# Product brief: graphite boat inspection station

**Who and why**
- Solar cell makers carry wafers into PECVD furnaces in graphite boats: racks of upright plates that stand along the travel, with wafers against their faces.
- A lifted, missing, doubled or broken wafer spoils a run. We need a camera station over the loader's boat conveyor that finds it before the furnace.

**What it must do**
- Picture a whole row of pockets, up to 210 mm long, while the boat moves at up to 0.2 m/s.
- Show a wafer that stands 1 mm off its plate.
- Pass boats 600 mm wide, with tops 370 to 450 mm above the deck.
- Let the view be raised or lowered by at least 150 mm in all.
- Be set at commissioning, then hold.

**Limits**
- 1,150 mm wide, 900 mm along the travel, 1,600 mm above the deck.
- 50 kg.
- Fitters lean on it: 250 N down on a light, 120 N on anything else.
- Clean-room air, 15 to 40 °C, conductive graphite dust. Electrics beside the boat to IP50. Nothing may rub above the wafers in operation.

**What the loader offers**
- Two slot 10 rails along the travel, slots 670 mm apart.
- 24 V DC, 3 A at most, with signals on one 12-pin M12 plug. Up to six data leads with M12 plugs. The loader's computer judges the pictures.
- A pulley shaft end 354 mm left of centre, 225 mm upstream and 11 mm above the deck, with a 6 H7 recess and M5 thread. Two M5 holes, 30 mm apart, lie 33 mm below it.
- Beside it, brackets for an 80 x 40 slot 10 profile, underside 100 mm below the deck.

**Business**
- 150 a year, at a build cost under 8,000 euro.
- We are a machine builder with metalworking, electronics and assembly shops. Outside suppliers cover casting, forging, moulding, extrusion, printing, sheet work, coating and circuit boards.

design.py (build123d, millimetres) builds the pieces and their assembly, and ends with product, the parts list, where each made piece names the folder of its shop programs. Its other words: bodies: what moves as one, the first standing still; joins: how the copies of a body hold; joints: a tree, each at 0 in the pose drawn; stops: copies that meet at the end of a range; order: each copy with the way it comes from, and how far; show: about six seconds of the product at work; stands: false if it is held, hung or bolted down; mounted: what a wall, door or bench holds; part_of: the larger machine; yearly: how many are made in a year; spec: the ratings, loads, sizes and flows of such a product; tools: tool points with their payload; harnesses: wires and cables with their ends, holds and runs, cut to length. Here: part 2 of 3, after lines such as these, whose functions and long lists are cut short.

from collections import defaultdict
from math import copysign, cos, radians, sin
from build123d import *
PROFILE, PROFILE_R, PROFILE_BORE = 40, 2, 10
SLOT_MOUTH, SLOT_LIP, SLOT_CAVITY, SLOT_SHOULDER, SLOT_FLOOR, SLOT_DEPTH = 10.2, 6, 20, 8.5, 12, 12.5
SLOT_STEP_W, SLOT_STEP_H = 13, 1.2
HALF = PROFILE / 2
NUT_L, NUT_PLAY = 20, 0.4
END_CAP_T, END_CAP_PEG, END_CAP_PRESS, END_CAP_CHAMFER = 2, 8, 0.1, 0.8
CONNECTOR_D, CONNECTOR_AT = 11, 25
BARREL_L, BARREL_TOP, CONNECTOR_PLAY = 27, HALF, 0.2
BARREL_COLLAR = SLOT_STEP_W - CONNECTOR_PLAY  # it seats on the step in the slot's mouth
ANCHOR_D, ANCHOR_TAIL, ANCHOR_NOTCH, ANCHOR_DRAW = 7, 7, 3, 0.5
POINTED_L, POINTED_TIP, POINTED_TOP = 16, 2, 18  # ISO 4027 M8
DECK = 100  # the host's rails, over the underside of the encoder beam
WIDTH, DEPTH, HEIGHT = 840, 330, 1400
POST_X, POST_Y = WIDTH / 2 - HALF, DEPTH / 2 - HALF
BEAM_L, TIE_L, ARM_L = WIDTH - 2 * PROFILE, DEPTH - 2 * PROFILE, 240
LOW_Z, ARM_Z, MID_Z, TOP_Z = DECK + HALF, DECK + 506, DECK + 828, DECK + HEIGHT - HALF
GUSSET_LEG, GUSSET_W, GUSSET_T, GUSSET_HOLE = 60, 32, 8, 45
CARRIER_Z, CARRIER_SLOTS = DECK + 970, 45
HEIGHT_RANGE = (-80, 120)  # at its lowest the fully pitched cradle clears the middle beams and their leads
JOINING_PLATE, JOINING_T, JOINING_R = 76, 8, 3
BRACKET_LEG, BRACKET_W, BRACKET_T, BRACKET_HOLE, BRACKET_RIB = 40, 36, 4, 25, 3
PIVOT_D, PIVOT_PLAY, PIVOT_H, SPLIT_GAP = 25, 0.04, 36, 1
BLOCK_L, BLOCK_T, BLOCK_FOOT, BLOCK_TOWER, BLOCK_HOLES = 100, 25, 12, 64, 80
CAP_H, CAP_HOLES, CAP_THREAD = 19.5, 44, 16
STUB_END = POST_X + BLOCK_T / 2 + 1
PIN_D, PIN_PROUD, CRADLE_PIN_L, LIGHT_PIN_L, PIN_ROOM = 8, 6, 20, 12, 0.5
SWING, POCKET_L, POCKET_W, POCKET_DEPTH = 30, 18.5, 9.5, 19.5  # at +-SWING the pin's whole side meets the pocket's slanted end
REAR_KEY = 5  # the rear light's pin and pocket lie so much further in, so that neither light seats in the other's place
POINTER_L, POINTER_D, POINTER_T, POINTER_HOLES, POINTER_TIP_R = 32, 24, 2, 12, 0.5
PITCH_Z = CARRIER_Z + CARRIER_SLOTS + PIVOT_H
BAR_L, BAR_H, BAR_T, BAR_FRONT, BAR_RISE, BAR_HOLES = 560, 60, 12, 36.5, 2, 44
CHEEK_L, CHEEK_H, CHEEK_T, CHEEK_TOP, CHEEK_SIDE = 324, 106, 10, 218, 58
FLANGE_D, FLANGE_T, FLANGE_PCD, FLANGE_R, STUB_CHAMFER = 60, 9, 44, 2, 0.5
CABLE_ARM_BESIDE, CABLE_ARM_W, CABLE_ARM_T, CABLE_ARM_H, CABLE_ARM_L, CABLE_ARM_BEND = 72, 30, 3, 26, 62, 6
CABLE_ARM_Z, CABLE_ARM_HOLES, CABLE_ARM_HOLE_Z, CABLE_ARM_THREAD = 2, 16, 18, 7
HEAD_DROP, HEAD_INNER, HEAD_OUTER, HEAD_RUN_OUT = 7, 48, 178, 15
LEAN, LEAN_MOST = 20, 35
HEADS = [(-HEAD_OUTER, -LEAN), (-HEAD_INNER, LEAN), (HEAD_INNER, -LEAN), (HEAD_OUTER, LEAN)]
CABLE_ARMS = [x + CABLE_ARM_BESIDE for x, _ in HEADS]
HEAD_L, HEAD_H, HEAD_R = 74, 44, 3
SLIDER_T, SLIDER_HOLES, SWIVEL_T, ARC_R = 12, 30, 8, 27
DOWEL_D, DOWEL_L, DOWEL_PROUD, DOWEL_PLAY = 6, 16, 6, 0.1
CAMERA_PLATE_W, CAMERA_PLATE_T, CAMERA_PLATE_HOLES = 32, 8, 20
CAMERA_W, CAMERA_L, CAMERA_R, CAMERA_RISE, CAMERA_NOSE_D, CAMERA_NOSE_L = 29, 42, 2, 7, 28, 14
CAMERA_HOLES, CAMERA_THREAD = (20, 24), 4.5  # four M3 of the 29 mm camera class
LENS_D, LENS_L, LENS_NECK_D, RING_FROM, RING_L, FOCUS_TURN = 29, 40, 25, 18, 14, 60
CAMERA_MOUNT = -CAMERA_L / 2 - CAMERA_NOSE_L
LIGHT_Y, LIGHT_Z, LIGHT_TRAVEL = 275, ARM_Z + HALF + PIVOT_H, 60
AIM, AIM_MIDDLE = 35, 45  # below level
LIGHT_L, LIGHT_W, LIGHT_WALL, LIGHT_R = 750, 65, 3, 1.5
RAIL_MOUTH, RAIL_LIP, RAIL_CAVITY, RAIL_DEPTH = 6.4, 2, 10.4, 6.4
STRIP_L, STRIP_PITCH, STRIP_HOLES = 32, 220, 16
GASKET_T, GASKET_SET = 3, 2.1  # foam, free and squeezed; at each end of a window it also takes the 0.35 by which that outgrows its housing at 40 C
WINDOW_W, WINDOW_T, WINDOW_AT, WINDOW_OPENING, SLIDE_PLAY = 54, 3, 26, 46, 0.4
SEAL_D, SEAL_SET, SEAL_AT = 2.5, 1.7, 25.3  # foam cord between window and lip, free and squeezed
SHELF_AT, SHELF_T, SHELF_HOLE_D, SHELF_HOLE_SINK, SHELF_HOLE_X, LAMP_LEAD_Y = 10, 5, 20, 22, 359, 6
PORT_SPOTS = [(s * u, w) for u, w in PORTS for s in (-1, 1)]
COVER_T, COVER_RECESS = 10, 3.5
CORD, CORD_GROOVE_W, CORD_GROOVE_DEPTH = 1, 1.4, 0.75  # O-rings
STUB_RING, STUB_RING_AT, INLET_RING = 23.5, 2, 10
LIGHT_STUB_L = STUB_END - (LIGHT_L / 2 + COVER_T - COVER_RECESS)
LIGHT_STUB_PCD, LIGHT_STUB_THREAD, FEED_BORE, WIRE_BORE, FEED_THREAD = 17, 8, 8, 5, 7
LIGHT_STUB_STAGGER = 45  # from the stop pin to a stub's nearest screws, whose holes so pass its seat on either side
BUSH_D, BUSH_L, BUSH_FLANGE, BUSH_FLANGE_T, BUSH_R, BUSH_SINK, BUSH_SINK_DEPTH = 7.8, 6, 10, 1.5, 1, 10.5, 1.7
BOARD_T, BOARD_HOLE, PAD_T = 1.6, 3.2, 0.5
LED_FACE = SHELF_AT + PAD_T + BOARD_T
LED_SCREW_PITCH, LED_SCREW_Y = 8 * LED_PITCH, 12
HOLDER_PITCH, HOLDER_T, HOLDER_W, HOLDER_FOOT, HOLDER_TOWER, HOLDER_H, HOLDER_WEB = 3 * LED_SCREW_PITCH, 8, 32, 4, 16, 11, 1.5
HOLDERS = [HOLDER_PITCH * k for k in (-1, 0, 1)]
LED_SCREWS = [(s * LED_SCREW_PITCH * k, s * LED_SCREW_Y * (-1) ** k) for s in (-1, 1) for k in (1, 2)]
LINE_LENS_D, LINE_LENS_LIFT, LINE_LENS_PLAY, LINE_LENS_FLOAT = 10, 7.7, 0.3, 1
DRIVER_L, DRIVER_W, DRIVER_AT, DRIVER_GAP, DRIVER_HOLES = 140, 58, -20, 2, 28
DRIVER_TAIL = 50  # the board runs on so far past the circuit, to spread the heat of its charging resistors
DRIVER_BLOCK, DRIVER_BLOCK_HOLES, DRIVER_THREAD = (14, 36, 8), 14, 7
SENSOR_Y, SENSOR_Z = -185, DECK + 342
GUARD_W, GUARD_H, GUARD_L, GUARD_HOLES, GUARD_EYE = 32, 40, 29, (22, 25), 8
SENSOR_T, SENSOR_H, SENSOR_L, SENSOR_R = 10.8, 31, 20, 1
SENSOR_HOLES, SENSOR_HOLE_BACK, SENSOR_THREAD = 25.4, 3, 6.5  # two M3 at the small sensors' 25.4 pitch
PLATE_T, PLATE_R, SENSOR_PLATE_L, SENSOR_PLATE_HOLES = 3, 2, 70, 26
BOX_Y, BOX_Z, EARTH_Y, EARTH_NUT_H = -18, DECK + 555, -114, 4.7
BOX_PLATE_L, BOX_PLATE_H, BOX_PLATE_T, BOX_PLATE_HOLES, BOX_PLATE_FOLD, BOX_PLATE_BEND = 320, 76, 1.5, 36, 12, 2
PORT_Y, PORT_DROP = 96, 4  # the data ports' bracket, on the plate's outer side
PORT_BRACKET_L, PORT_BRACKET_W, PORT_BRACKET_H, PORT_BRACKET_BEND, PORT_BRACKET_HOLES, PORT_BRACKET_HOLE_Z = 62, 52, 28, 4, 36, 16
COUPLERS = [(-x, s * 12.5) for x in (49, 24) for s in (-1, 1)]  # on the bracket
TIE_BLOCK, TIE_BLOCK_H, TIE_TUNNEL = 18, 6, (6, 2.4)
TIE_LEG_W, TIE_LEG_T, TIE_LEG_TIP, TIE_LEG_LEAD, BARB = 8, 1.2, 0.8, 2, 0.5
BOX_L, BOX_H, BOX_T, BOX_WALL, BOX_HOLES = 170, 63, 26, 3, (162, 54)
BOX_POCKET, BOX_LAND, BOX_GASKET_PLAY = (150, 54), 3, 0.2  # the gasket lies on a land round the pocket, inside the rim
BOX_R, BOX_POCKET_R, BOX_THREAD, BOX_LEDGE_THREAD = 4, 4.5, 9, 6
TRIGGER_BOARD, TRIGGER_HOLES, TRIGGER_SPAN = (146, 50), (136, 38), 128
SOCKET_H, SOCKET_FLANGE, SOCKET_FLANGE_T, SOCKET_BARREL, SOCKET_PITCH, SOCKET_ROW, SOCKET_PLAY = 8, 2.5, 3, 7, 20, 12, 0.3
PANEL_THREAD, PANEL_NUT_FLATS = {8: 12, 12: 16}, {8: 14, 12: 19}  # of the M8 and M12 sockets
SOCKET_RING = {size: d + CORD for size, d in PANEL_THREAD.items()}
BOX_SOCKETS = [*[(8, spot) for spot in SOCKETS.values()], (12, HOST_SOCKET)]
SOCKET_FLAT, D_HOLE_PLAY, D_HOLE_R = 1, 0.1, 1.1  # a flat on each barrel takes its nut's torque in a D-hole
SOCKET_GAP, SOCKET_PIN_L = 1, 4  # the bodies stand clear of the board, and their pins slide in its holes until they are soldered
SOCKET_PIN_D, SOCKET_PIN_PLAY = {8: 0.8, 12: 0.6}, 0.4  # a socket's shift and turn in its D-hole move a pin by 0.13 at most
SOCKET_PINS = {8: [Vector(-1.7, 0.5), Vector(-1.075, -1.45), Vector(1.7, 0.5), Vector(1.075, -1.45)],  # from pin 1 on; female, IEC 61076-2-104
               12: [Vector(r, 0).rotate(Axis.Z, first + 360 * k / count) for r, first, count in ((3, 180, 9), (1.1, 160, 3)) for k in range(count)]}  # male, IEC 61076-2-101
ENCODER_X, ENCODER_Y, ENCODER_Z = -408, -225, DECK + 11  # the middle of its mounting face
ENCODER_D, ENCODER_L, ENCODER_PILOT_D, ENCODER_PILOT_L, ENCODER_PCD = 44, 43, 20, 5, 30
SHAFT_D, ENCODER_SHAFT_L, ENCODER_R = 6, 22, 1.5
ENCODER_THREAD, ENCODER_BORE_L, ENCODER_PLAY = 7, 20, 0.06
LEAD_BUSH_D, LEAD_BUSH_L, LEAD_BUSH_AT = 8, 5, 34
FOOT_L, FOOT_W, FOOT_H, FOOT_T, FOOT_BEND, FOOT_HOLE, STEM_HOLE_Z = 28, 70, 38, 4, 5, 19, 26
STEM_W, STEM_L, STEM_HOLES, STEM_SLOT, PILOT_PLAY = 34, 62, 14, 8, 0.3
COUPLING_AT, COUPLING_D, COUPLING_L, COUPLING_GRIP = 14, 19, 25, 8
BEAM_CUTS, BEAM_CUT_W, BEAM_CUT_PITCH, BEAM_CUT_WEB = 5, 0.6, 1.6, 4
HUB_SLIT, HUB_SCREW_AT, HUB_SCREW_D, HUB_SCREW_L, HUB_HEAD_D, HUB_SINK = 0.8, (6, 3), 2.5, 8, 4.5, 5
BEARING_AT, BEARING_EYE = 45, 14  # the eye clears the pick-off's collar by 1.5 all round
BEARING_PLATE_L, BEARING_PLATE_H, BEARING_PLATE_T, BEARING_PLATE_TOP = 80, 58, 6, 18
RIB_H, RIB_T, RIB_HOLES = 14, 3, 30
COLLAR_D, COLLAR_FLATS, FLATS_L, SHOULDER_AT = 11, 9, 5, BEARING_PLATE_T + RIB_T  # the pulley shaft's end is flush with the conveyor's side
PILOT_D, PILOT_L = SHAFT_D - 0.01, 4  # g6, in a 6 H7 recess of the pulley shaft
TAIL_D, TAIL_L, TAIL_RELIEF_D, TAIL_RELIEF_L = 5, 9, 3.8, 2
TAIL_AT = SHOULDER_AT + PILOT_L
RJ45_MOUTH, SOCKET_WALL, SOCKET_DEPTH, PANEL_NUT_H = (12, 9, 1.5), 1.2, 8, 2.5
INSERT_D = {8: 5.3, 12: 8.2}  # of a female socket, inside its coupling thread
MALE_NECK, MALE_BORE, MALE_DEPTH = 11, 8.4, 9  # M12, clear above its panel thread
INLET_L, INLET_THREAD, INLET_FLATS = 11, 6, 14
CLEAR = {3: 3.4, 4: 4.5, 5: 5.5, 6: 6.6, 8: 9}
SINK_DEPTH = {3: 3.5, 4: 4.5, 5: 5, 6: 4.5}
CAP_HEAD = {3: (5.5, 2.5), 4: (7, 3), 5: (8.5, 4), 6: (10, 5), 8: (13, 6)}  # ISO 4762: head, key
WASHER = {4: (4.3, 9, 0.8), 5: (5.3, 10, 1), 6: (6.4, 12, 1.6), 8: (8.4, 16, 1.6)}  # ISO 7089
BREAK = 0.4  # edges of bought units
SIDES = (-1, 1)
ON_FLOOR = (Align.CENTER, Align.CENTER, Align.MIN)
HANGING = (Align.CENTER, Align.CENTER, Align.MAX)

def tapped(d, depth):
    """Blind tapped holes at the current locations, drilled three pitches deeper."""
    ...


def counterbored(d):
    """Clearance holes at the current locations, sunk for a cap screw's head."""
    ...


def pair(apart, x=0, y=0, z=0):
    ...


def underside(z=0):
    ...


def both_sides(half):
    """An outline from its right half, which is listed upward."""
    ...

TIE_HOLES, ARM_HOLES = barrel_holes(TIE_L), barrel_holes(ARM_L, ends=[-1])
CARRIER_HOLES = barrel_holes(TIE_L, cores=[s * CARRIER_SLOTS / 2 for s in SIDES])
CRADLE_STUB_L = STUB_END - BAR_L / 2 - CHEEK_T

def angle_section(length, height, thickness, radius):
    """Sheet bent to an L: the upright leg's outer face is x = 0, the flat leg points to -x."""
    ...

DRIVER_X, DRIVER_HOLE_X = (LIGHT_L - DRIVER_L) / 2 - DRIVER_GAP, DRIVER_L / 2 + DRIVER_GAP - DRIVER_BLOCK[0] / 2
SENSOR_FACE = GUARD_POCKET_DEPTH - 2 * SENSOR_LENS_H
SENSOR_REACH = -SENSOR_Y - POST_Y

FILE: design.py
def make_port_bracket():
    """Holds the data couplers upright, outside the boat's passage: the cameras' leads plug in from above, the loader's from below."""
    with BuildPart() as part:
        extrude(angle_section(PORT_BRACKET_L, PORT_BRACKET_H, PLATE_T, PORT_BRACKET_BEND), PORT_BRACKET_W / 2, both=True)
        fillet(part.edges().filter_by(Axis.Z).group_by(Axis.X)[0] + part.edges().filter_by(Axis.X).group_by(Axis.Z)[-1], PLATE_R)
        with Locations(*COUPLERS):
            Hole((PANEL_THREAD[12] + SOCKET_PLAY) / 2)
        with Locations(Plane.YZ), pair(PORT_BRACKET_HOLES, y=PORT_BRACKET_HOLE_Z):
            Hole(4 / 2)
    return part.part


SOCKET_SEAT, SOCKET_TOP = BOX_T - BOX_WALL - SOCKET_H, SOCKET_H + SOCKET_BARREL
BOX_LEDGE = SOCKET_SEAT - SOCKET_GAP


def round_pocket(beyond):
    """The outline of the box's pocket, grown all round."""
    RectangleRounded(*[size + 2 * beyond for size in BOX_POCKET], BOX_POCKET_R + beyond)


def d_hole(size):
    """Panel cut-out for a socket's barrel, with its flat toward +y."""
    r = (PANEL_THREAD[size] + D_HOLE_PLAY) / 2
    with BuildSketch() as hole:
        Circle(r)
        with Locations((0, r)):
            Rectangle(2 * r, 2 * SOCKET_FLAT, mode=Mode.SUBTRACT)
        fillet(hole.edges().filter_by(GeomType.LINE)[0].vertices(), D_HOLE_R)
    return hole.sketch


def make_trigger_box():
    """Open toward the plate on z = 0; its rim bears on the plate all round the gasket, and the board lies on a ledge at each end."""
    with BuildPart() as part:
        with BuildSketch():
            RectangleRounded(BOX_L, BOX_H, BOX_R)
        extrude(amount=BOX_T)
        with BuildSketch():
            round_pocket(BOX_LAND)
        extrude(amount=GASKET_SET, mode=Mode.SUBTRACT)
        for length, depth in ((BOX_POCKET[0], BOX_LEDGE), (TRIGGER_SPAN, BOX_T - BOX_WALL)):
            with BuildSketch():
                RectangleRounded(length, BOX_POCKET[1], BOX_POCKET_R)
            extrude(amount=depth, mode=Mode.SUBTRACT)
        with GridLocations(*BOX_HOLES, 2, 2):
            tapped(4, BOX_THREAD)
        with Locations((0, 0, BOX_LEDGE)), GridLocations(*TRIGGER_HOLES, 2, 2):
            tapped(3, BOX_LEDGE_THREAD)
        for size, spot in BOX_SOCKETS:
            extrude(Pos(*spot, BOX_T) * d_hole(size), -BOX_WALL, mode=Mode.SUBTRACT)
    return part.part


def make_box_gasket():
    """Shuts the box's whole open side against graphite dust; the screws lie outside it."""
    with BuildPart() as part:
        with BuildSketch():
            round_pocket(BOX_LAND - BOX_GASKET_PLAY)
        extrude(amount=GASKET_T)
    return part.part


def make_trigger_board():
    """It lies face down in the box, so its y is the box's -y."""
    with BuildPart() as part:
        with BuildSketch():
            Rectangle(*TRIGGER_BOARD)
            with GridLocations(*TRIGGER_HOLES, 2, 2):
                Circle(BOARD_HOLE / 2, mode=Mode.SUBTRACT)
            for size, (x, y) in BOX_SOCKETS:
                with Locations(*[(x + pin.X, -y - pin.Y) for pin in SOCKET_PINS[size]]):
                    Circle((SOCKET_PIN_D[size] + SOCKET_PIN_PLAY) / 2, mode=Mode.SUBTRACT)
        extrude(amount=BOARD_T)
    return part.part


def panel_socket(size):
    """Body of an IEC 61076-2 socket from z = 0: its flange holds an O-ring against the panel's back, and its barrel takes the panel nut."""
    d = PANEL_THREAD[size]
    with BuildPart() as part:
        Cylinder(d / 2, SOCKET_TOP, align=ON_FLOOR)
        with Locations((0, 0, SOCKET_H)):
            Cylinder(d / 2 + SOCKET_FLANGE, SOCKET_FLANGE_T, align=HANGING)
        with BuildSketch(Plane.XZ):
            with Locations(((SOCKET_RING[size] + CORD) / 2, SOCKET_H)):
                Rectangle(CORD_GROOVE_W, 2 * CORD_GROOVE_DEPTH)
        revolve(axis=Axis.Z, mode=Mode.SUBTRACT)
    return part.part


def board_socket(size):
    """A panel socket with a flat on its barrel and solder pins at its back."""
    d = PANEL_THREAD[size]
    with BuildPart() as part:
        add(panel_socket(size))
        with Locations((0, d / 2, SOCKET_H)):
            Box(d, 2 * SOCKET_FLAT, SOCKET_BARREL, align=ON_FLOOR, mode=Mode.SUBTRACT)
        with Locations(*SOCKET_PINS[size]):
            Cylinder(SOCKET_PIN_D[size] / 2, SOCKET_PIN_L, align=HANGING)
    return part.part


def female_mouth(size):
    """At the current locations: the coupling thread, and in it the insert that covers the contacts."""
    Hole(size / 2, SOCKET_DEPTH)
    Cylinder(INSERT_D[size] / 2, SOCKET_DEPTH, align=HANGING)


def make_outlet_socket():
    """Female M8, IEC 61076-2-104."""
    with BuildPart() as part:
        add(board_socket(8))
        with Locations((0, 0, SOCKET_TOP)):
            female_mouth(8)
    return part.part


def make_host_socket():
    """Male M12, IEC 61076-2-101."""
    with BuildPart() as part:
        add(board_socket(12))
        with Locations((0, 0, SOCKET_TOP + MALE_NECK)):
            Cylinder(12 / 2, MALE_NECK, align=HANGING)
            Hole(MALE_BORE / 2, MALE_DEPTH)
    return part.part


# ---------------------------------------------------------------- encoder stand
def make_encoder_foot():
    with BuildPart() as part:
        extrude(angle_section(FOOT_L, FOOT_H, FOOT_T, FOOT_BEND), FOOT_W / 2, both=True)
        fillet(part.edges().filter_by(Axis.Z).group_by(Axis.X)[0] + part.edges().filter_by(Axis.X).group_by(Axis.Z)[-1], PLATE_R)
        with Locations((-FOOT_HOLE, 0)), GridLocations(0, PROFILE, 1, 2):
            Hole(CLEAR[5] / 2)
        with Locations(Plane.YZ), pair(STEM_HOLES, y=STEM_HOLE_Z):
            Hole(4 / 2)
    return part.part


STEM_SCREW = PROFILE + STEM_HOLE_Z - ENCODER_Z


def make_encoder_plate():
    with BuildPart() as part:
        with BuildSketch():
            Circle(ENCODER_D / 2)
            RectangleRounded(STEM_W, STEM_L, PLATE_R, align=(Align.CENTER, Align.MAX))
            with pair(STEM_HOLES, y=STEM_SCREW):
                SlotCenterToCenter(STEM_SLOT, CLEAR[4], rotation=90, mode=Mode.SUBTRACT)
        extrude(amount=PLATE_T)
        Hole((ENCODER_PILOT_D + PILOT_PLAY) / 2)
        with PolarLocations(ENCODER_PCD / 2, 3, 90):
            Hole(CLEAR[3] / 2)
    return part.part


def make_encoder_case():
    """Mounting face on z = 0, shaft along +z."""
    with BuildPart() as part:
        Cylinder(ENCODER_D / 2, ENCODER_L, align=HANGING)
        fillet(part.edges().sort_by(Axis.Z)[0], ENCODER_R)
        Cylinder(ENCODER_PILOT_D / 2, ENCODER_PILOT_L, align=ON_FLOOR)
        Hole((SHAFT_D + ENCODER_PLAY) / 2, ENCODER_BORE_L)
        with PolarLocations(ENCODER_PCD / 2, 3, 90):
            Hole(3 / 2, ENCODER_THREAD)
        with Locations(Plane((0, 0, -LEAD_BUSH_AT), z_dir=(1, 0, 0))):
            Cylinder(LEAD_BUSH_D / 2, ENCODER_D / 2 + LEAD_BUSH_L, align=ON_FLOOR)
    return part.part


def make_encoder_shaft():
    with BuildPart() as part:
        with Locations((0, 0, ENCODER_SHAFT_L)):
            Cylinder(SHAFT_D / 2, ENCODER_SHAFT_L + ENCODER_BORE_L - ENCODER_PLAY, align=HANGING)
        chamfer(part.edges().sort_by(Axis.Z)[-1], BREAK)
    return part.part


def make_coupling():
    """Beam coupling with a clamp hub at each end."""
    with BuildPart() as part:
        Cylinder(COUPLING_D / 2, COUPLING_L)
        chamfer(part.edges().filter_by(GeomType.CIRCLE), BREAK)
        Hole(SHAFT_D / 2)
        with Locations(*[(BEAM_CUT_WEB * (-1) ** k, 0, BEAM_CUT_PITCH * (k - BEAM_CUTS // 2)) for k in range(BEAM_CUTS)]):
            Box(COUPLING_D, COUPLING_D, BEAM_CUT_W, mode=Mode.SUBTRACT)
        hubs = [s * (COUPLING_L - COUPLING_GRIP) / 2 for s in SIDES]
        with Locations(*[(COUPLING_D / 4, 0, z) for z in hubs]):
            Box(COUPLING_D / 2, HUB_SLIT, COUPLING_GRIP, mode=Mode.SUBTRACT)
        with Locations(*[Plane((*HUB_SCREW_AT, z), z_dir=(0, 1, 0)) for z in hubs]):
            Cylinder(HUB_SINK / 2, COUPLING_D, align=ON_FLOOR, mode=Mode.SUBTRACT)
            Cylinder(HUB_HEAD_D / 2, HUB_SCREW_D, align=ON_FLOOR)
            Cylinder(HUB_SCREW_D / 2, HUB_SCREW_L, align=HANGING)
    return part.part


RIB_Y = BEARING_PLATE_TOP - BEARING_PLATE_H + RIB_H / 2


def make_bearing_plate():
    """Covers the conveyor's own pulley bearing; the pick-off passes freely through the origin, and the rib on +z bears on the conveyor's side."""
    with BuildPart() as part:
        with BuildSketch():
            with Locations((0, BEARING_PLATE_TOP - BEARING_PLATE_H / 2)):
                Rectangle(BEARING_PLATE_L, BEARING_PLATE_H)
        extrude(amount=BEARING_PLATE_T)
        with Locations((0, RIB_Y, BEARING_PLATE_T)):
            Box(BEARING_PLATE_L, RIB_H, RIB_T, align=ON_FLOOR)
        Hole(BEARING_EYE / 2)
        with Locations(underside()), pair(RIB_HOLES, y=-RIB_Y):
            counterbored(5)
    return part.part


PICK_OFF_NOSE = BEARING_AT - (COUPLING_AT + COUPLING_L - COUPLING_GRIP)


def make_pick_off_shaft():
    """Lengthens the conveyor's pulley shaft, whose bearings alone carry it: the pilot centres it, the M5 tail draws its collar home (1 N m, threadlocker),
    and the beam coupling takes what run-out is left."""
    with BuildPart() as part:
        Cylinder(SHAFT_D / 2, PICK_OFF_NOSE, align=HANGING)
        Cylinder(COLLAR_D / 2, SHOULDER_AT, align=ON_FLOOR)
        Cylinder(PILOT_D / 2, TAIL_AT, align=ON_FLOOR)
        Cylinder(TAIL_RELIEF_D / 2, TAIL_AT + TAIL_RELIEF_L, align=ON_FLOOR)
        with Locations((0, 0, TAIL_AT + TAIL_L)):
            Cylinder(TAIL_D / 2, TAIL_L - TAIL_RELIEF_L, align=HANGING)
        ends = part.edges().filter_by(GeomType.CIRCLE).sort_by(Axis.Z)
        chamfer([ends[0], ends[-1]], STUB_CHAMFER)
        with pair(COLLAR_FLATS + COLLAR_D):
            Box(COLLAR_D, COLLAR_D, FLATS_L, align=ON_FLOOR, mode=Mode.SUBTRACT)
    return part.part


# ---------------------------------------------------------------- standard parts
def key_socket(z, key, depth):
    with BuildSketch(Plane.XY.offset(z)) as hexagon:
        RegularPolygon(key / 2, 6, major_radius=False)
    extrude(hexagon.sketch, -depth, mode=Mode.SUBTRACT)


def make_screw(d, length):
    head, key = CAP_HEAD[d]
    with BuildPart() as part:
        Cylinder(head / 2, d, align=ON_FLOOR)
        Cylinder(d / 2, length, align=HANGING)
        ends = part.edges().filter_by(GeomType.CIRCLE).sort_by(Axis.Z)
        chamfer([ends[0], ends[-1]], d / 12)
        key_socket(d, key, 0.55 * d)
    return part.part


def make_set_screw(d, length):
    with BuildPart() as part:
        Cylinder(d / 2, length, align=HANGING)
        chamfer(part.edges().sort_by(Axis.Z)[0], 0.5)
        key_socket(0, d / 2, 0.39 * length)
    return part.part


def make_ring(bore, outside, thickness):
    with BuildPart() as part:
        Cylinder(outside / 2, thickness, align=ON_FLOOR)
        Hole(bore / 2)
    return part.part


def make_o_ring(bore):
    with BuildPart() as part:
        Torus((bore + CORD) / 2, CORD / 2)
    return part.part


def make_nut(d, flats, height):
    with BuildPart() as part:
        with BuildSketch():
            RegularPolygon(flats / 2, 6, major_radius=False)
            Circle(d / 2, mode=Mode.SUBTRACT)
        extrude(amount=height)
    return part.part


def make_dowel(d, length):
    with BuildPart() as part:
        Cylinder(d / 2, length, align=ON_FLOOR)
        chamfer(part.edges().filter_by(GeomType.CIRCLE), d / 10)
    return part.part


NUT_TOP, NUT_BOTTOM = -SLOT_STEP_H - NUT_PLAY, 2 * NUT_PLAY - SLOT_DEPTH


def make_slot_nut(d):
    """Sliding block for slot 10, along x; the profile's face is z = 0."""
    body, neck = SLOT_CAVITY / 2 - NUT_PLAY, (SLOT_MOUTH - NUT_PLAY) / 2
    with BuildPart() as part:
        with BuildSketch(Plane.YZ):
            Polygon(*both_sides([(SLOT_FLOOR / 2, NUT_BOTTOM), (body, NUT_PLAY - SLOT_SHOULDER), (body, -SLOT_LIP), (neck, -SLOT_LIP), (neck, NUT_TOP)]), align=None)
        extrude(amount=NUT_L / 2, both=True)
        Hole(d / 2)
    return part.part


def make_connector_barrel():
    """With the collar home, the anchor's way along x lies on the profile's core; the screw comes from +z."""
    with BuildPart() as part:
        with Locations((0, 0, BARREL_TOP)):
            Cylinder((CONNECTOR_D - CONNECTOR_PLAY / 2) / 2, BARREL_L, align=HANGING)
            chamfer(part.edges().sort_by(Axis.Z)[0], BREAK)
            Cylinder(BARREL_COLLAR / 2, SLOT_STEP_H, align=HANGING)
            Hole(8 / 2, BARREL_TOP)
        with Locations(Plane.YZ):
            Hole((ANCHOR_D + CONNECTOR_PLAY) / 2)
    return part.part


def make_connector_anchor():
    """Its head lies in the upright's slot, whose face is z = 0; the notch faces +x."""
    head, shank, tail = SLOT_CAVITY / 2 - NUT_PLAY, ANCHOR_D / 2, CONNECTOR_AT + ANCHOR_TAIL
    with BuildPart() as part:
        with BuildSketch(Plane.XZ):
            Polygon((0, NUT_BOTTOM), (SLOT_FLOOR / 2, NUT_BOTTOM), (head, NUT_PLAY - SLOT_SHOULDER), (head, -SLOT_LIP), (shank, -SLOT_LIP), (shank, tail), (0, tail), align=None)
        revolve(axis=Axis.Z)
        chamfer(part.edges().sort_by(Axis.Z)[-1], 1)
        with Locations(Plane((shank - ANCHOR_NOTCH, 0, CONNECTOR_AT - ANCHOR_DRAW), z_dir=(1, 0, 0))):
            Cone(0, ANCHOR_D, ANCHOR_D, align=ON_FLOOR, mode=Mode.SUBTRACT)
    return part.part


POINT_H = (8 - POINTED_TIP) / 2


def make_connector_screw():
    with BuildPart() as part:
        Cylinder(8 / 2, POINTED_L, align=HANGING)
        chamfer(part.edges().sort_by(Axis.Z)[0], POINT_H)
        key_socket(0, 4, 5)
    return part.part


def make_corner_bracket():
    """Die-cast, with a rib at each side."""
    with BuildPart() as part:
        with BuildSketch():
            Polygon((0, 0), (BRACKET_LEG, 0), (BRACKET_LEG, BRACKET_T), (BRACKET_T, BRACKET_LEG), (0, BRACKET_LEG), align=None)
        extrude(amount=BRACKET_W / 2, both=True)
        with Locations((BRACKET_T, BRACKET_T)):
            Box(BRACKET_LEG, BRACKET_LEG, BRACKET_W - 2 * BRACKET_RIB, align=(Align.MIN, Align.MIN, Align.CENTER), mode=Mode.SUBTRACT)
        with Locations(Plane((BRACKET_HOLE, 0, 0), z_dir=(0, 1, 0)), Plane((0, BRACKET_HOLE, 0), z_dir=(1, 0, 0))):
            Hole(CLEAR[8] / 2)
    return part.part


def make_end_cap():
    with BuildPart() as part:
        with BuildSketch():
            RectangleRounded(PROFILE, PROFILE, PROFILE_R)
        extrude(amount=END_CAP_T)
        chamfer(part.edges().group_by(Axis.Z)[-1], END_CAP_CHAMFER)
        Cylinder((PROFILE_BORE + END_CAP_PRESS) / 2, END_CAP_PEG, align=HANGING)
        chamfer(part.edges().sort_by(Axis.Z)[0], END_CAP_CHAMFER)
    return part.part


def make_light_inlet():
    """IEC 61076-2 M8 panel connector, screwed in from the front onto its O-ring."""
    with BuildPart() as part:
        with BuildSketch():
            RegularPolygon(INLET_FLATS / 2, 6, major_radius=False)
        extrude(amount=PANEL_NUT_H)
        Hole(INLET_RING / 2 + CORD_GROOVE_W, CORD_GROOVE_DEPTH)
        Cylinder(8 / 2, INLET_L, align=ON_FLOOR)
        with Locations((0, 0, CORD_GROOVE_DEPTH)):
            Cylinder(10 / 2, CORD_GROOVE_DEPTH + INLET_THREAD, align=HANGING)
        with Locations((0, 0, INLET_L)):
            Hole(8 / 2 - SOCKET_WALL, SOCKET_DEPTH)
    return part.part


def make_data_coupler():
    """Female M12 at both ends, X-coded, IEC 61076-2-109."""
    with BuildPart() as part:
        add(panel_socket(12))
        Cylinder(PANEL_THREAD[12] / 2, SOCKET_TOP, align=HANGING)
        with Locations(Plane.XY.offset(SOCKET_TOP), underside(-SOCKET_TOP)):
            female_mouth(12)
    return part.part


def make_tie_block():
    """Snaps into a slot that runs along x; a tie passes under its roof either way."""
    outer, inner, tip = SLOT_MOUTH / 2, SLOT_MOUTH / 2 - TIE_LEG_T, -SLOT_LIP - TIE_LEG_LEAD
    with BuildPart() as part:
        Box(TIE_BLOCK, TIE_BLOCK, TIE_BLOCK_H, align=ON_FLOOR)
        chamfer(part.edges().group_by(Axis.Z)[-1], 2 * BREAK)
        with Locations((0, 0, TIE_BLOCK_H / 2)), PolarLocations(0, 2, angular_range=180):
            Box(TIE_BLOCK, *TIE_TUNNEL, mode=Mode.SUBTRACT)
        with BuildSketch(Plane.YZ):
            Polygon((inner, 0), (inner, tip), (inner + TIE_LEG_TIP, tip), (outer + BARB, -SLOT_LIP), (outer, -SLOT_LIP), (outer, 0), align=None)
            mirror(about=Plane.YZ)
        extrude(amount=TIE_LEG_W / 2, both=True)
    return part.part


# ---------------------------------------------------------------- placing, in the order of assembly
X, Y, Z = Vector(1, 0, 0), Vector(0, 1, 0), Vector(0, 0, 1)
PLACES, BODIES, SLOT_NUTS, CONNECTORS = defaultdict(list), defaultdict(list, frame=[]), defaultdict(list), defaultdict(list)
JOINS, JOINTS, STOPS, MOUNTED = [], [], [], []


def at(origin, z=Z, x=None):
    return Plane(origin, x_dir=x, z_dir=z).location


def place_of(copy):
    piece, _, number = copy.rpartition("-")
    return PLACES[piece][int(number) - 1]


def xyz(vector):
    return [round(v, 4) + 0.0 for v in Vector(vector)]


def up(place):
    return Plane(place).z_dir


def new(piece, place, body="frame"):
    """One more copy of a piece; gives its name."""
    PLACES[piece].append(place)
    BODIES[body].append(f"{piece}-{len(PLACES[piece])}")
    return BODIES[body][-1]


def grid(place, apart_x, apart_y=0, z=0, flip=False):
    """Two or four screw seats round a place; flipped, the screws come from its -z side."""
    spots = sorted({(i * apart_x / 2, j * apart_y / 2) for i in SIDES for j in SIDES})
    return [place * Pos(x, y, z) * Rot(180 * flip, 0, 0) for x, y in spots]


def circle(place, pcd, count, start, z=0, flip=False):
    return [place * Rot(0, 0, start + 360 * k / count) * Pos(pcd / 2, 0, z) * Rot(180 * flip, 0, 0) for k in range(count)]


def slot_nut(d, host, place, body="frame"):
    SLOT_NUTS[host].append(new(f"Slot nut M{d}", place, body))
    return SLOT_NUTS[host][-1]


class Steps(list):
    """The steps that build the product, or one of its groups on the bench."""

    def fit(self, copies, way=None, travel=40):
        """Copies come from the way given, or else each from its own +z."""
        ways = defaultdict(list)
        for copy in copies:
            ways[tuple(xyz(up(place_of(copy)) if way is None else way.normalized()))].append(copy)
        for along, same in ways.items():
            self.append({"put": same, "from": list(along), "travel": travel} if any("put" in step for step in self) else {"put": same})
        return copies

    def put(self, piece, place, body="frame", way=None, travel=40):
        return self.fit([new(piece, place, body)], way, travel)[0]

    def group(self, name, steps, way, travel=60):
        self.append({"group": name, "steps": steps})
        self.fit([f"@{name}"], way, travel)

    def profile(self, copy, length, way, travel=60):
        """A profile goes in with its slot nuts slid in, and its connectors put together on the bench with their screws started."""
        steps = Steps([{"put": [copy]}, {"put": SLOT_NUTS[copy], "from": xyz(up(place_of(copy))), "travel": length + NUT_L}])
        for connector in CONNECTORS[copy]:
            for member, side in zip(connector, (1, -1, 1)):
                steps.fit([member], up(place_of(member)) * side)
        self.group(f"{copy} with nuts".replace("-", " "), steps, way, travel)

    def screws(self, d, length, seats, body="frame", washers=False):
        if washers:
            self.fit([new(f"Washer M{d}", seat, body) for seat in seats], travel=45)
        return self.fit([new(f"Screw M{d}x{length}", seat * Pos(0, 0, WASHER[d][2] if washers else 0), body) for seat in seats], travel=length + 30)

    def bolts(self, d, length, grip, spots, body="frame"):
        """Screws with washers through a piece grip thick into slot nuts; spots: the profile, and the place on its face with x along the slot."""
        self.screws(d, length, [place * Pos(0, 0, grip) for _, place in spots], body, washers=True)
        return [slot_nut(d, host, place, body) for host, place in spots]

    def gussets(self, corners, piece="Gusset", hole=GUSSET_HOLE, grip=GUSSET_T, length=20, body="frame"):
        """corners: the point, then for each leg its direction and the profile that it lies on."""
        spots = []
        for point, a, on_a, b, on_b in corners:
            self.put(piece, at(point, a.cross(b), a), body, a + b, 20)
            spots += [(on_a, at(Vector(point) + a * hole, b, a if on_a else Y)), (on_b, at(Vector(point) + b * hole, a, b))]
        self.bolts(8, length, grip, spots, body)

    def slot_stops(self, spots):
        """End stops: slot nuts that a set screw jams in the slot."""
        self.fit([new("Set screw M8x12", place * Pos(0, 0, 12 - SLOT_DEPTH)) for _, place in spots], travel=20)
        return [slot_nut(8, host, place) for host, place in spots]


def joint(name, kind, on, moves, origin, axis, ends, held):
    """ends: the two limits, each with the pair of copies that meet there."""
    JOINTS.append({"name": name, "type": kind, "on": on, "moves": moves, "at": xyz(origin), "axis": xyz(axis), "range": [end for end, _ in ends], "holds_by": held})
    STOPS.extend({"joint": name, "at": end, "between": between} for end, between in ends)


ORDER = Steps()

# Frame; i is the side along x, j along y
CORNERS = [(i, j) for i in SIDES for j in SIDES]
POSTS = {(i, j): new("Upright", Pos(i * POST_X, j * POST_Y, DECK + HEIGHT / 2)) for i, j in CORNERS}


def butting(piece, place, holes, body="frame"):
    """A profile that butts on the uprights, with a connector in each of its holes; the anchors' heads slide along the uprights' slots."""
    copy = new(piece, place, body)
    for x, _, z in holes:
        out, barrel = copysign(1, z), place * at((x, 0, z), Y, Z)
        CONNECTORS[copy].append([new("Connector barrel", barrel, body), new("Connector anchor", place * at((x, 0, z + out * CONNECTOR_AT), Z * -out, Y), body),
                                 new("Connector screw", barrel * Pos(0, 0, POINTED_TOP), body)])
    return copy


BEAMS = {(z, j): new("Cross beam", at((0, j * POST_Y, z), X, Y)) for z in (MID_Z, TOP_Z) for j in SIDES}
ARMS = {(i, j): butting("Light arm", at((i * POST_X, j * (DEPTH + ARM_L) / 2, ARM_Z), Y * j, Z * -j), ARM_HOLES) for i, j in CORNERS}
CARRIERS = {i: butting("Side carrier", at((i * POST_X, 0, CARRIER_Z), Y, Z * -i), CARRIER_HOLES, "carriage") for i in SIDES}


def side_frame(i):
    """Carrier and ties slide in from the uprights' ends, each in its turn with the nuts that share its slots."""
    steps, from_top, top_nuts = Steps(), TOP_Z - CARRIER_Z + 2 * PROFILE, []
    ties = {(z, k): butting("Side tie", at((i * POST_X, 0, z), Y, -Z), TIE_HOLES) for z, k in ((LOW_Z, 1), (TOP_Z, -1))}
    steps.profile(POSTS[i, -1], HEIGHT, Y)
    steps.profile(CARRIERS[i], TIE_L, Z, from_top)
    steps.profile(POSTS[i, 1], HEIGHT, -Z, from_top)
    steps.append({"put": top_nuts, "from": xyz(Z), "travel": PROFILE + GUSSET_LEG})
    for (z, k), tie in ties.items():
        steps.profile(tie, TIE_L, Z * -k)
    steps.gussets([((i * POST_X, j * TIE_L / 2, z + k * HALF), Y * -j, tie, Z * k, POSTS[i, j]) for (z, k), tie in ties.items() for j in SIDES])
    top_nuts += [SLOT_NUTS[POSTS[i, j]].pop() for j in SIDES]
    return steps


def build_frame():
    ORDER.extend(side_frame(-1))
    for beam in BEAMS.values():
        ORDER.profile(beam, BEAM_L, X)
    ORDER.group("right side frame", side_frame(1), X)
    ORDER.gussets([((i * BEAM_L / 2, j * POST_Y, z + k * HALF), X * -i, BEAMS[z, j], Z * k, POSTS[i, j]) for z, k in ((MID_Z, -1), (MID_Z, 1), (TOP_Z, -1)) for i, j in CORNERS])
    ORDER.gussets([((i * BEAM_L / 2, j * POST_Y, DECK), X * -i, None, Z, POSTS[i, j]) for i, j in CORNERS])
    MOUNTED.extend(f"Gusset-{len(PLACES['Gusset']) - k}" for k in range(len(CORNERS)))  # these four feet carry the gantry, each bolted to a slot 10 rail of the host
    ORDER.fit(SLOT_NUTS[None], -Z, 20)  # these travel on their screws, and are slid into the rails on site
    for (i, j), arm in ARMS.items():
        ORDER.profile(arm, ARM_L, Z, TOP_Z - ARM_Z + 2 * PROFILE)
    ORDER.gussets([((i * POST_X, j * DEPTH / 2, ARM_Z - HALF), Y * j, ARMS[i, j], -Z, POSTS[i, j]) for i, j in CORNERS])


def build_carriage():
    """The height is set once, by two fitters: the four lower stops are gauged off the middle beams, and the slack carriers rest level on them while they are bolted."""
    for i in SIDES:
        for j in SIDES:
            face, post = Vector(i * WIDTH / 2, j * TIE_L / 2, CARRIER_Z), POSTS[i, j]
            plate = ORDER.put("Joining plate", at(face, X * i, Y), "carriage")
            nuts = ORDER.bolts(8, 20, JOINING_T, [*[(post, at(face + Y * j * HALF + Z * k * CARRIER_SLOTS / 2, X * i, Z)) for k in SIDES],
                                                  *[(CARRIERS[i], at(face - Y * j * HALF + Z * k * CARRIER_SLOTS / 2, X * i, Y)) for k in SIDES]], "carriage")
            stops = ORDER.slot_stops([(post, at(face + Y * j * HALF + Z * (k * (CARRIER_SLOTS / 2 + NUT_L) + limit), X * i, Z)) for k, limit in zip(SIDES, HEIGHT_RANGE)])
    ORDER.gussets([((i * POST_X, j * TIE_L / 2, CARRIER_Z - CARRIER_SLOTS), Y * -j, CARRIERS[i], -Z, POSTS[i, j]) for i, j in CORNERS],
                  "Corner bracket", BRACKET_HOLE, BRACKET_T, 16, "carriage")
    joint("camera height", "slide", "frame", "carriage", (POST_X, POST_Y, CARRIER_Z), Z,
          [(limit, [nut, stop]) for limit, nut, stop in zip(HEIGHT_RANGE, nuts, stops)], [plate, post])


def pivot_block(piece, host, axis_point, body):
    """Screws a block onto its profile; gives the block and its two slot nuts, front one first."""
    place = at(Vector(axis_point) - Z * PIVOT_H, Z, Y)
    return ORDER.put(piece, place, body), ORDER.bolts(6, 25, BLOCK_FOOT, [(host, seat) for seat in grid(place, BLOCK_HOLES)], body)

def pivot_cap(axis_point, body):
    place = at(Vector(axis_point) + Z * SPLIT_GAP / 2, Z, Y)
    cap = ORDER.put("Pivot cap", place, body)
    ORDER.screws(6, 30, grid(place, CAP_HOLES, z=CAP_H - SINK_DEPTH[6]), body)
    return cap


def pointer(piece, tip, body):
    ORDER.put(piece, tip, body)
    ORDER.screws(3, 6, grid(tip, POINTER_HOLES, z=POINTER_T), body)


def stop_pin(steps, piece, length, stub, stub_length, body):
    pin = steps.put(piece, place_of(stub) * at((PIVOT_D / 2 + PIN_PROUD - length, 0, stub_length - (STUB_END - POST_X)), X), body, travel=length)
    JOINS.append([pin, stub, "press"])
    return pin


HEAD_REACH = (HEAD_L / 2 - HEAD_R) * cos(radians(LEAN)) + (HEAD_H / 2 - HEAD_R) * sin(radians(LEAN)) + HEAD_R


def camera_head(cradle, n, x, lean):
    """Builds head n on the bench and screws it to the bar."""
    slides, swivels, steps, plated = f"slider {n}", f"camera {n}", Steps(), Steps()
    base = at((x, BAR_FRONT, PITCH_Z - HEAD_DROP), -Y, X)
    turned = base * Pos(0, 0, SLIDER_T) * Rot(0, 0, -lean)
    seat = turned * Pos(0, CAMERA_RISE, SWIVEL_T)
    eye = seat * Pos(0, 0, CAMERA_PLATE_T + CAMERA_W / 2) * Rot(-90, 0, 0)
    mount = eye * Pos(0, 0, CAMERA_MOUNT)
    plated.put("Camera", eye, swivels)
    lens = plated.fit([new("Lens barrel", mount, swivels), new("Focus ring", mount * Pos(0, 0, -RING_FROM - RING_L / 2), f"focus ring {n}")], -up(eye), 15)
    plated.put("Camera plate", seat, swivels, Y)
    plated.screws(3, 8, grid(seat, *CAMERA_HOLES, SINK_DEPTH[3], flip=True), swivels)
    swivel = plated.put("Swivel plate", turned, swivels, Y)
    plated.screws(4, 10, grid(turned * Pos(0, CAMERA_RISE), CAMERA_PLATE_HOLES, z=SINK_DEPTH[4], flip=True), swivels)
    slider = steps.put("Slider", base, slides)
    JOINS.append([steps.put("Pivot dowel", base * Pos(0, 0, SLIDER_T + DOWEL_PROUD - DOWEL_L), slides, travel=20), slider, "press"])
    steps.group(f"camera {n} on its plates", plated, -Y, 20)
    locks = steps.screws(4, 16, grid(base, 2 * ARC_R, z=SLIDER_T + SWIVEL_T), slides, washers=True)
    cradle.group(f"head {n}", steps, -Y)
    clamps = cradle.screws(6, 22, grid(base, SLIDER_HOLES, z=-BAR_T, flip=True), slides, washers=True)
    ends = [(k * round(abs(HEADS[n + k - 1][0] - x) - 2 * HEAD_REACH, 1), [swivel, f"Swivel plate-{n + k}"]) if 1 <= n + k <= len(HEADS)
            else (k * HEAD_RUN_OUT, [clamp, "Camera bar-1"]) for k, clamp in zip(SIDES, clamps)]
    joint(f"camera {n} slide", "slide", "cradle", slides, base.position, X, ends, [slider, "Camera bar-1"])  # a head goes further once its neighbour is moved
    joint(f"camera {n} tilt", "hinge", slides, swivels, turned.position, Y, [(k * LEAN_MOST - lean, [swivel, locks[0]]) for k in SIDES], [swivel, slider])
    joint(f"focus {n}", "hinge", swivels, f"focus ring {n}", place_of(lens[1]).position, up(eye), [(k * FOCUS_TURN, lens[::-1]) for k in SIDES], lens[::-1])


def build_cradle():
    ends = {i: (i * POST_X, 0, PITCH_Z) for i in SIDES}
    blocks = [pivot_block(piece, CARRIERS[i], ends[i], "carriage")[0] for i, piece in zip(SIDES, ("Scale block", "Cradle block"))]
    flanges = {i: at((i * (BAR_L / 2 + CHEEK_T), 0, PITCH_Z), X * i, -Z) for i in SIDES}
    steps, pinned = Steps(), Steps()
    stub = pinned.put("Cradle stub", flanges[1], "cradle")
    pin = stop_pin(pinned, "Cradle stop pin", CRADLE_PIN_L, stub, CRADLE_STUB_L, "cradle")
    ORDER.group("pinned cradle stub", pinned, Z)
    joint("camera pitch", "hinge", "carriage", "cradle", ends[1], X, [(k * SWING, [pin, blocks[1]]) for k in SIDES], [pivot_cap(ends[1], "carriage"), stub])
    steps.put("Camera bar", at((0, BAR_FRONT + BAR_T, PITCH_Z + BAR_RISE), -Y, X), "cradle")
    for i, piece in zip(SIDES, ("Left cheek", "Right cheek")):
        inner = at((i * BAR_L / 2, 0, PITCH_Z), X * i, Y * i)
        steps.put(piece, inner, "cradle")
        steps.screws(6, 25, grid(inner * Pos(i * (BAR_FRONT + BAR_T / 2), BAR_RISE), 0, BAR_HOLES, CHEEK_T), "cradle", washers=True)
    steps.put("Pointer stub", flanges[-1], "cradle")
    steps.screws(6, 20, circle(flanges[-1], FLANGE_PCD, 4, 45, FLANGE_T), "cradle", washers=True)
    for n, (x, lean) in enumerate(HEADS, 1):
        camera_head(steps, n, x, lean)
    arms = [at((x, BAR_FRONT + BAR_T, PITCH_Z + CABLE_ARM_Z), Z, -Y) for x in CABLE_ARMS]
    steps.fit([new("Cable arm", arm, "cradle") for arm in arms], Y)
    steps.screws(3, 8, [seat for arm in arms for seat in grid(arm * at((-CABLE_ARM_T, 0, CABLE_ARM_HOLE_Z), -X, Y), CABLE_ARM_HOLES)], "cradle")
    ORDER.append({"group": "cradle", "steps": steps})
    ORDER.append({"put": ["@cradle"], "path": [[-5, 0, 0], [0, 0, 100], [50, 0, 0], [0, -450, 0]]})
    for seat in circle(flanges[1], FLANGE_PCD, 4, 45, FLANGE_T):
        for piece, lift in (("Washer M6", 0), ("Screw M6x20", WASHER[6][2])):
            ORDER.append({"put": [new(piece, seat * Pos(0, 0, lift), "cradle")], "path": [[25, 0, 0], [0, copysign(250, seat.position.Y), 0]]})
    pivot_cap(ends[-1], "carriage")
    pointer("Pointer", flanges[-1] * Pos(0, 0, CRADLE_STUB_L), "cradle")


def light_end(lamp, i, j, body):
    """A cover with its stub; the right one also carries the stop pin, the driver and the connector."""
    steps, ringed, cover = Steps(), Steps(), lamp * at((i * LIGHT_L / 2, 0, 0), X * i, Y * i)
    pin_way = Vector(0, 0, -1).rotate(Axis.X, (AIM - AIM_MIDDLE) * j)
    feed_stub, key = ("Rear feed stub", REAR_KEY) if j > 0 else ("Feed stub", 0)
    root = at((cover * Pos(0, 0, COVER_T - COVER_RECESS)).position, X * i, pin_way)
    steps.put("Feed cover" if i > 0 else "Light cover", cover, body)
    if i > 0:
        steps.put("Feed bush", root * Pos(0, 0, -BUSH_SINK_DEPTH), body)
    stub = ringed.put(feed_stub if i > 0 else "Light stub", root, body)
    ringed.put("Stub ring", root * Pos(0, 0, STUB_RING_AT), body, X * -i, 15)
    steps.group(f"{stub} with ring".replace("-", " "), ringed, X * i)
    steps.screws(3, 10, circle(cover, LIGHT_STUB_PCD, 4, AIM_MIDDLE - LIGHT_STUB_STAGGER, SINK_DEPTH[3], flip=True), body)
    steps.put("Cover gasket", cover * Pos(0, 0, -GASKET_SET), body, X * -i)
    if i > 0:
        stop_pin(steps, "Stop pin", LIGHT_PIN_L, stub, LIGHT_STUB_L - key, body)
        block_w = DRIVER_AT - DRIVER_BLOCK[2] / 2
        board = lamp * Pos(DRIVER_X, 0, DRIVER_AT)
        steps.put("Driver block", lamp * Pos((LIGHT_L - DRIVER_BLOCK[0]) / 2, 0, block_w), body, -X)
        steps.screws(3, 20, grid(cover * Pos(0, block_w), DRIVER_BLOCK_HOLES, z=-DRIVER_BLOCK[0], flip=True), body)
        steps.put("Driver board", board, body, -X)
        steps.screws(3, 8, grid(board * Pos(DRIVER_HOLE_X, 0), 0, DRIVER_HOLES, BOARD_T), body)
        steps.put("Inlet ring", root * Pos(0, 0, LIGHT_STUB_L + CORD_GROOVE_DEPTH / 2), body)
        steps.put("Light inlet", root * Pos(0, 0, LIGHT_STUB_L), body)
    return steps, cover, stub


def build_light(j, name):
    slides, steps, optics = f"{name} blocks", Steps(), Steps()
    lamp = at((0, j * LIGHT_Y, LIGHT_Z), (0, -j * cos(radians(AIM)), -sin(radians(AIM))), X)
    ends = {i: (i * POST_X, j * LIGHT_Y, LIGHT_Z) for i in SIDES}
    housing = steps.put("Light housing", lamp, name)
    steps.put("Thermal pad", lamp * Pos(0, 0, SHELF_AT), name)
    steps.put("LED board", lamp * Pos(0, 0, SHELF_AT + PAD_T), name)
    steps.screws(3, 6, [lamp * Pos(x, y, LED_FACE) for x, y in LED_SCREWS], name)
    for x in HOLDERS:
        if optics:
            optics.put("Line lens", lamp * at((x - HOLDER_PITCH / 2, 0, LED_FACE + LINE_LENS_LIFT), X), name, X, 15)
        optics.put("Lens holder", lamp * Pos(x, 0, LED_FACE), name, X, 15)
    steps.group(f"{name} lenses", optics, up(lamp))
    steps.screws(3, 10, [seat for x in HOLDERS for seat in grid(lamp * Pos(x, 0), 0, 2 * LED_SCREW_Y, LED_FACE + HOLDER_FOOT)], name)
    steps.put("Window", lamp * Pos(0, 0, WINDOW_AT), name, X, LIGHT_L + 10)
    for s in SIDES:
        cord = new("Window seal", lamp * at((0, s * SEAL_AT, WINDOW_AT + WINDOW_T + SEAL_SET / 2), X), name)
        steps.append({"put": [cord], "path": [xyz(Plane(lamp).y_dir * -5 * s), xyz(up(lamp) * 20)]})
        JOINS.append([cord, housing, "snap"])  # behind the lip's bead
    strips = [lamp * at((k * STRIP_PITCH, -j * LIGHT_W / 2, 0), Y * -j, X) for k in (-1, 0, 1)]
    steps.fit([new("Nut strip", strip, name) for strip in strips], X, LIGHT_L)
    steps.fit([new("Set screw M4x6", strip * Pos(STRIP_HOLES / 2, 0, 6 - RAIL_DEPTH), name) for strip in strips], travel=15)
    for i, piece in zip(SIDES, ("Light scale block", "Rear light block" if j > 0 else "Light block")):
        end, cover, stub = light_end(lamp, i, j, name)
        steps.group(f"{name} {'feed' if i > 0 else 'plain'} end", end, X * i, DRIVER_L + DRIVER_TAIL + 20)
        steps.screws(4, 16, [cover * Pos(*spot, COVER_T - SINK_DEPTH[4]) for spot in PORT_SPOTS], name)
        block, nuts = pivot_block(piece, ARMS[i, j], ends[i], slides)
        stop, = ORDER.slot_stops([(ARMS[i, j], at((i * POST_X, j * (LIGHT_Y + BLOCK_HOLES / 2 + NUT_L + LIGHT_TRAVEL), ARM_Z + HALF), Z, Y))])
    ORDER.group(name, steps, Z, 80)
    cap = [pivot_cap(ends[i], slides) for i in SIDES][-1]
    pointer("Light pointer", PLACES["Light stub"][-1] * Pos(0, 0, LIGHT_STUB_L), name)
    pin = f"Stop pin-{len(PLACES['Stop pin'])}"
    joint(f"{name} slide", "slide", "frame", slides, (POST_X, j * LIGHT_Y, ARM_Z + HALF), Y * j,
          [(-LIGHT_TRAVEL, [block, POSTS[1, j]]), (LIGHT_TRAVEL, [nuts[j > 0], stop])], [block, ARMS[1, j]])
    joint(f"{name} tilt", "hinge", slides, name, ends[1], X * j, [(AIM_MIDDLE - AIM + k * SWING, [pin, block]) for k in SIDES], [cap, stub])


def build_sensor(i, piece):
    steps, plate = Steps(), at((i * BEAM_L / 2, SENSOR_Y, SENSOR_Z), X * -i, Y)
    guard = plate * Pos(0, 0, PLATE_T)
    steps.put(f"{piece} guard", guard)
    steps.put(piece, guard * Pos(0, 0, SENSOR_FACE), way=X * i)
    steps.screws(3, 16, grid(guard * at((SENSOR_T / 2, 0, SENSOR_FACE - SENSOR_HOLE_BACK), X, Y), SENSOR_HOLES))
    steps.put("Sensor plate", plate, way=X * i)
    steps.screws(4, 10, grid(plate, *GUARD_HOLES, flip=True))
    ORDER.group(f"guarded {piece.lower()}", steps, X * -i)
    ORDER.bolts(5, 12, PLATE_T, [(POSTS[i, -1], seat * Rot(0, 0, 90)) for seat in grid(plate * Pos(SENSOR_REACH, 0), 0, SENSOR_PLATE_HOLES)])


BOX_PLATE = at((BEAM_L / 2, 0, BOX_Z), X, Y)
BOX = BOX_PLATE * Pos(BOX_Y, 0)


def build_trigger_box():
    """The wall alone locates the sockets. Their nuts are run up by hand and the board is laid loose over their pins; then the nuts are tightened,
    the board is screwed down, and last of all the pins are soldered."""
    steps, ledge = Steps(), BOX * Pos(0, 0, BOX_LEDGE)
    steps.put("Trigger box", BOX)
    steps.fit([new(f"Socket ring M{size}", BOX * Pos(*spot, SOCKET_SEAT + SOCKET_H - CORD_GROOVE_DEPTH / 2)) for size, spot in BOX_SOCKETS], -X)
    sockets = steps.fit([new(f"Socket M{size}", BOX * Pos(*spot, SOCKET_SEAT)) for size, spot in BOX_SOCKETS], -X, 50)
    steps.fit([new(f"Socket nut M{size}", BOX * Pos(*spot, BOX_T) * Rot(0, 0, 30)) for size, spot in BOX_SOCKETS])
    board = steps.put("Trigger board", ledge * Rot(180, 0, 0))  # its parts and the sockets' pads face the open side
    steps.screws(3, 6, grid(ledge, *TRIGGER_HOLES, -BOARD_T, flip=True))
    JOINS.extend([socket, board, "solder"] for socket in sockets)
    steps.put("Box gasket", BOX, way=-X)
    steps.put("Box plate", BOX_PLATE, way=-X)
    steps.screws(4, 8, grid(BOX, *BOX_HOLES, -BOX_PLATE_T, flip=True))
    steps.put("Earth screw", BOX_PLATE * Pos(EARTH_Y, 0, -BOX_PLATE_T) * Rot(180, 0, 0))
    for piece, lift in (("Earth nut", 0), ("Washer M5", EARTH_NUT_H), ("Washer M5", EARTH_NUT_H + WASHER[5][2]), ("Earth nut", EARTH_NUT_H + 2 * WASHER[5][2])):
        steps.put(piece, BOX_PLATE * Pos(EARTH_Y, 0, lift))
    ports, bracket = Steps(), at((BEAM_L / 2, PORT_Y, BOX_Z - PORT_DROP), Z, -X)
    ports.put("Port bracket", bracket)
    for spot in reversed(COUPLERS):
        ports.put("Data coupler", bracket * Pos(*spot, -SOCKET_H), way=-Z)
        ports.put("Socket nut M12", bracket * Pos(*spot, PLATE_T))
    steps.group("data ports", ports, X)
    steps.screws(4, 6, grid(BOX_PLATE * Pos(PORT_Y, PORT_BRACKET_HOLE_Z - PORT_DROP), PORT_BRACKET_HOLES, z=-BOX_PLATE_T, flip=True), washers=True)
    ORDER.group("trigger box", steps, -X, 80)
    ORDER.bolts(5, 12, BOX_PLATE_T, [(POSTS[1, j], at((BEAM_L / 2, j * POST_Y, BOX_Z + k * BOX_PLATE_HOLES / 2), -X, Z)) for j, k in CORNERS])


ENCODER = at((ENCODER_X, ENCODER_Y, ENCODER_Z), X, Y)
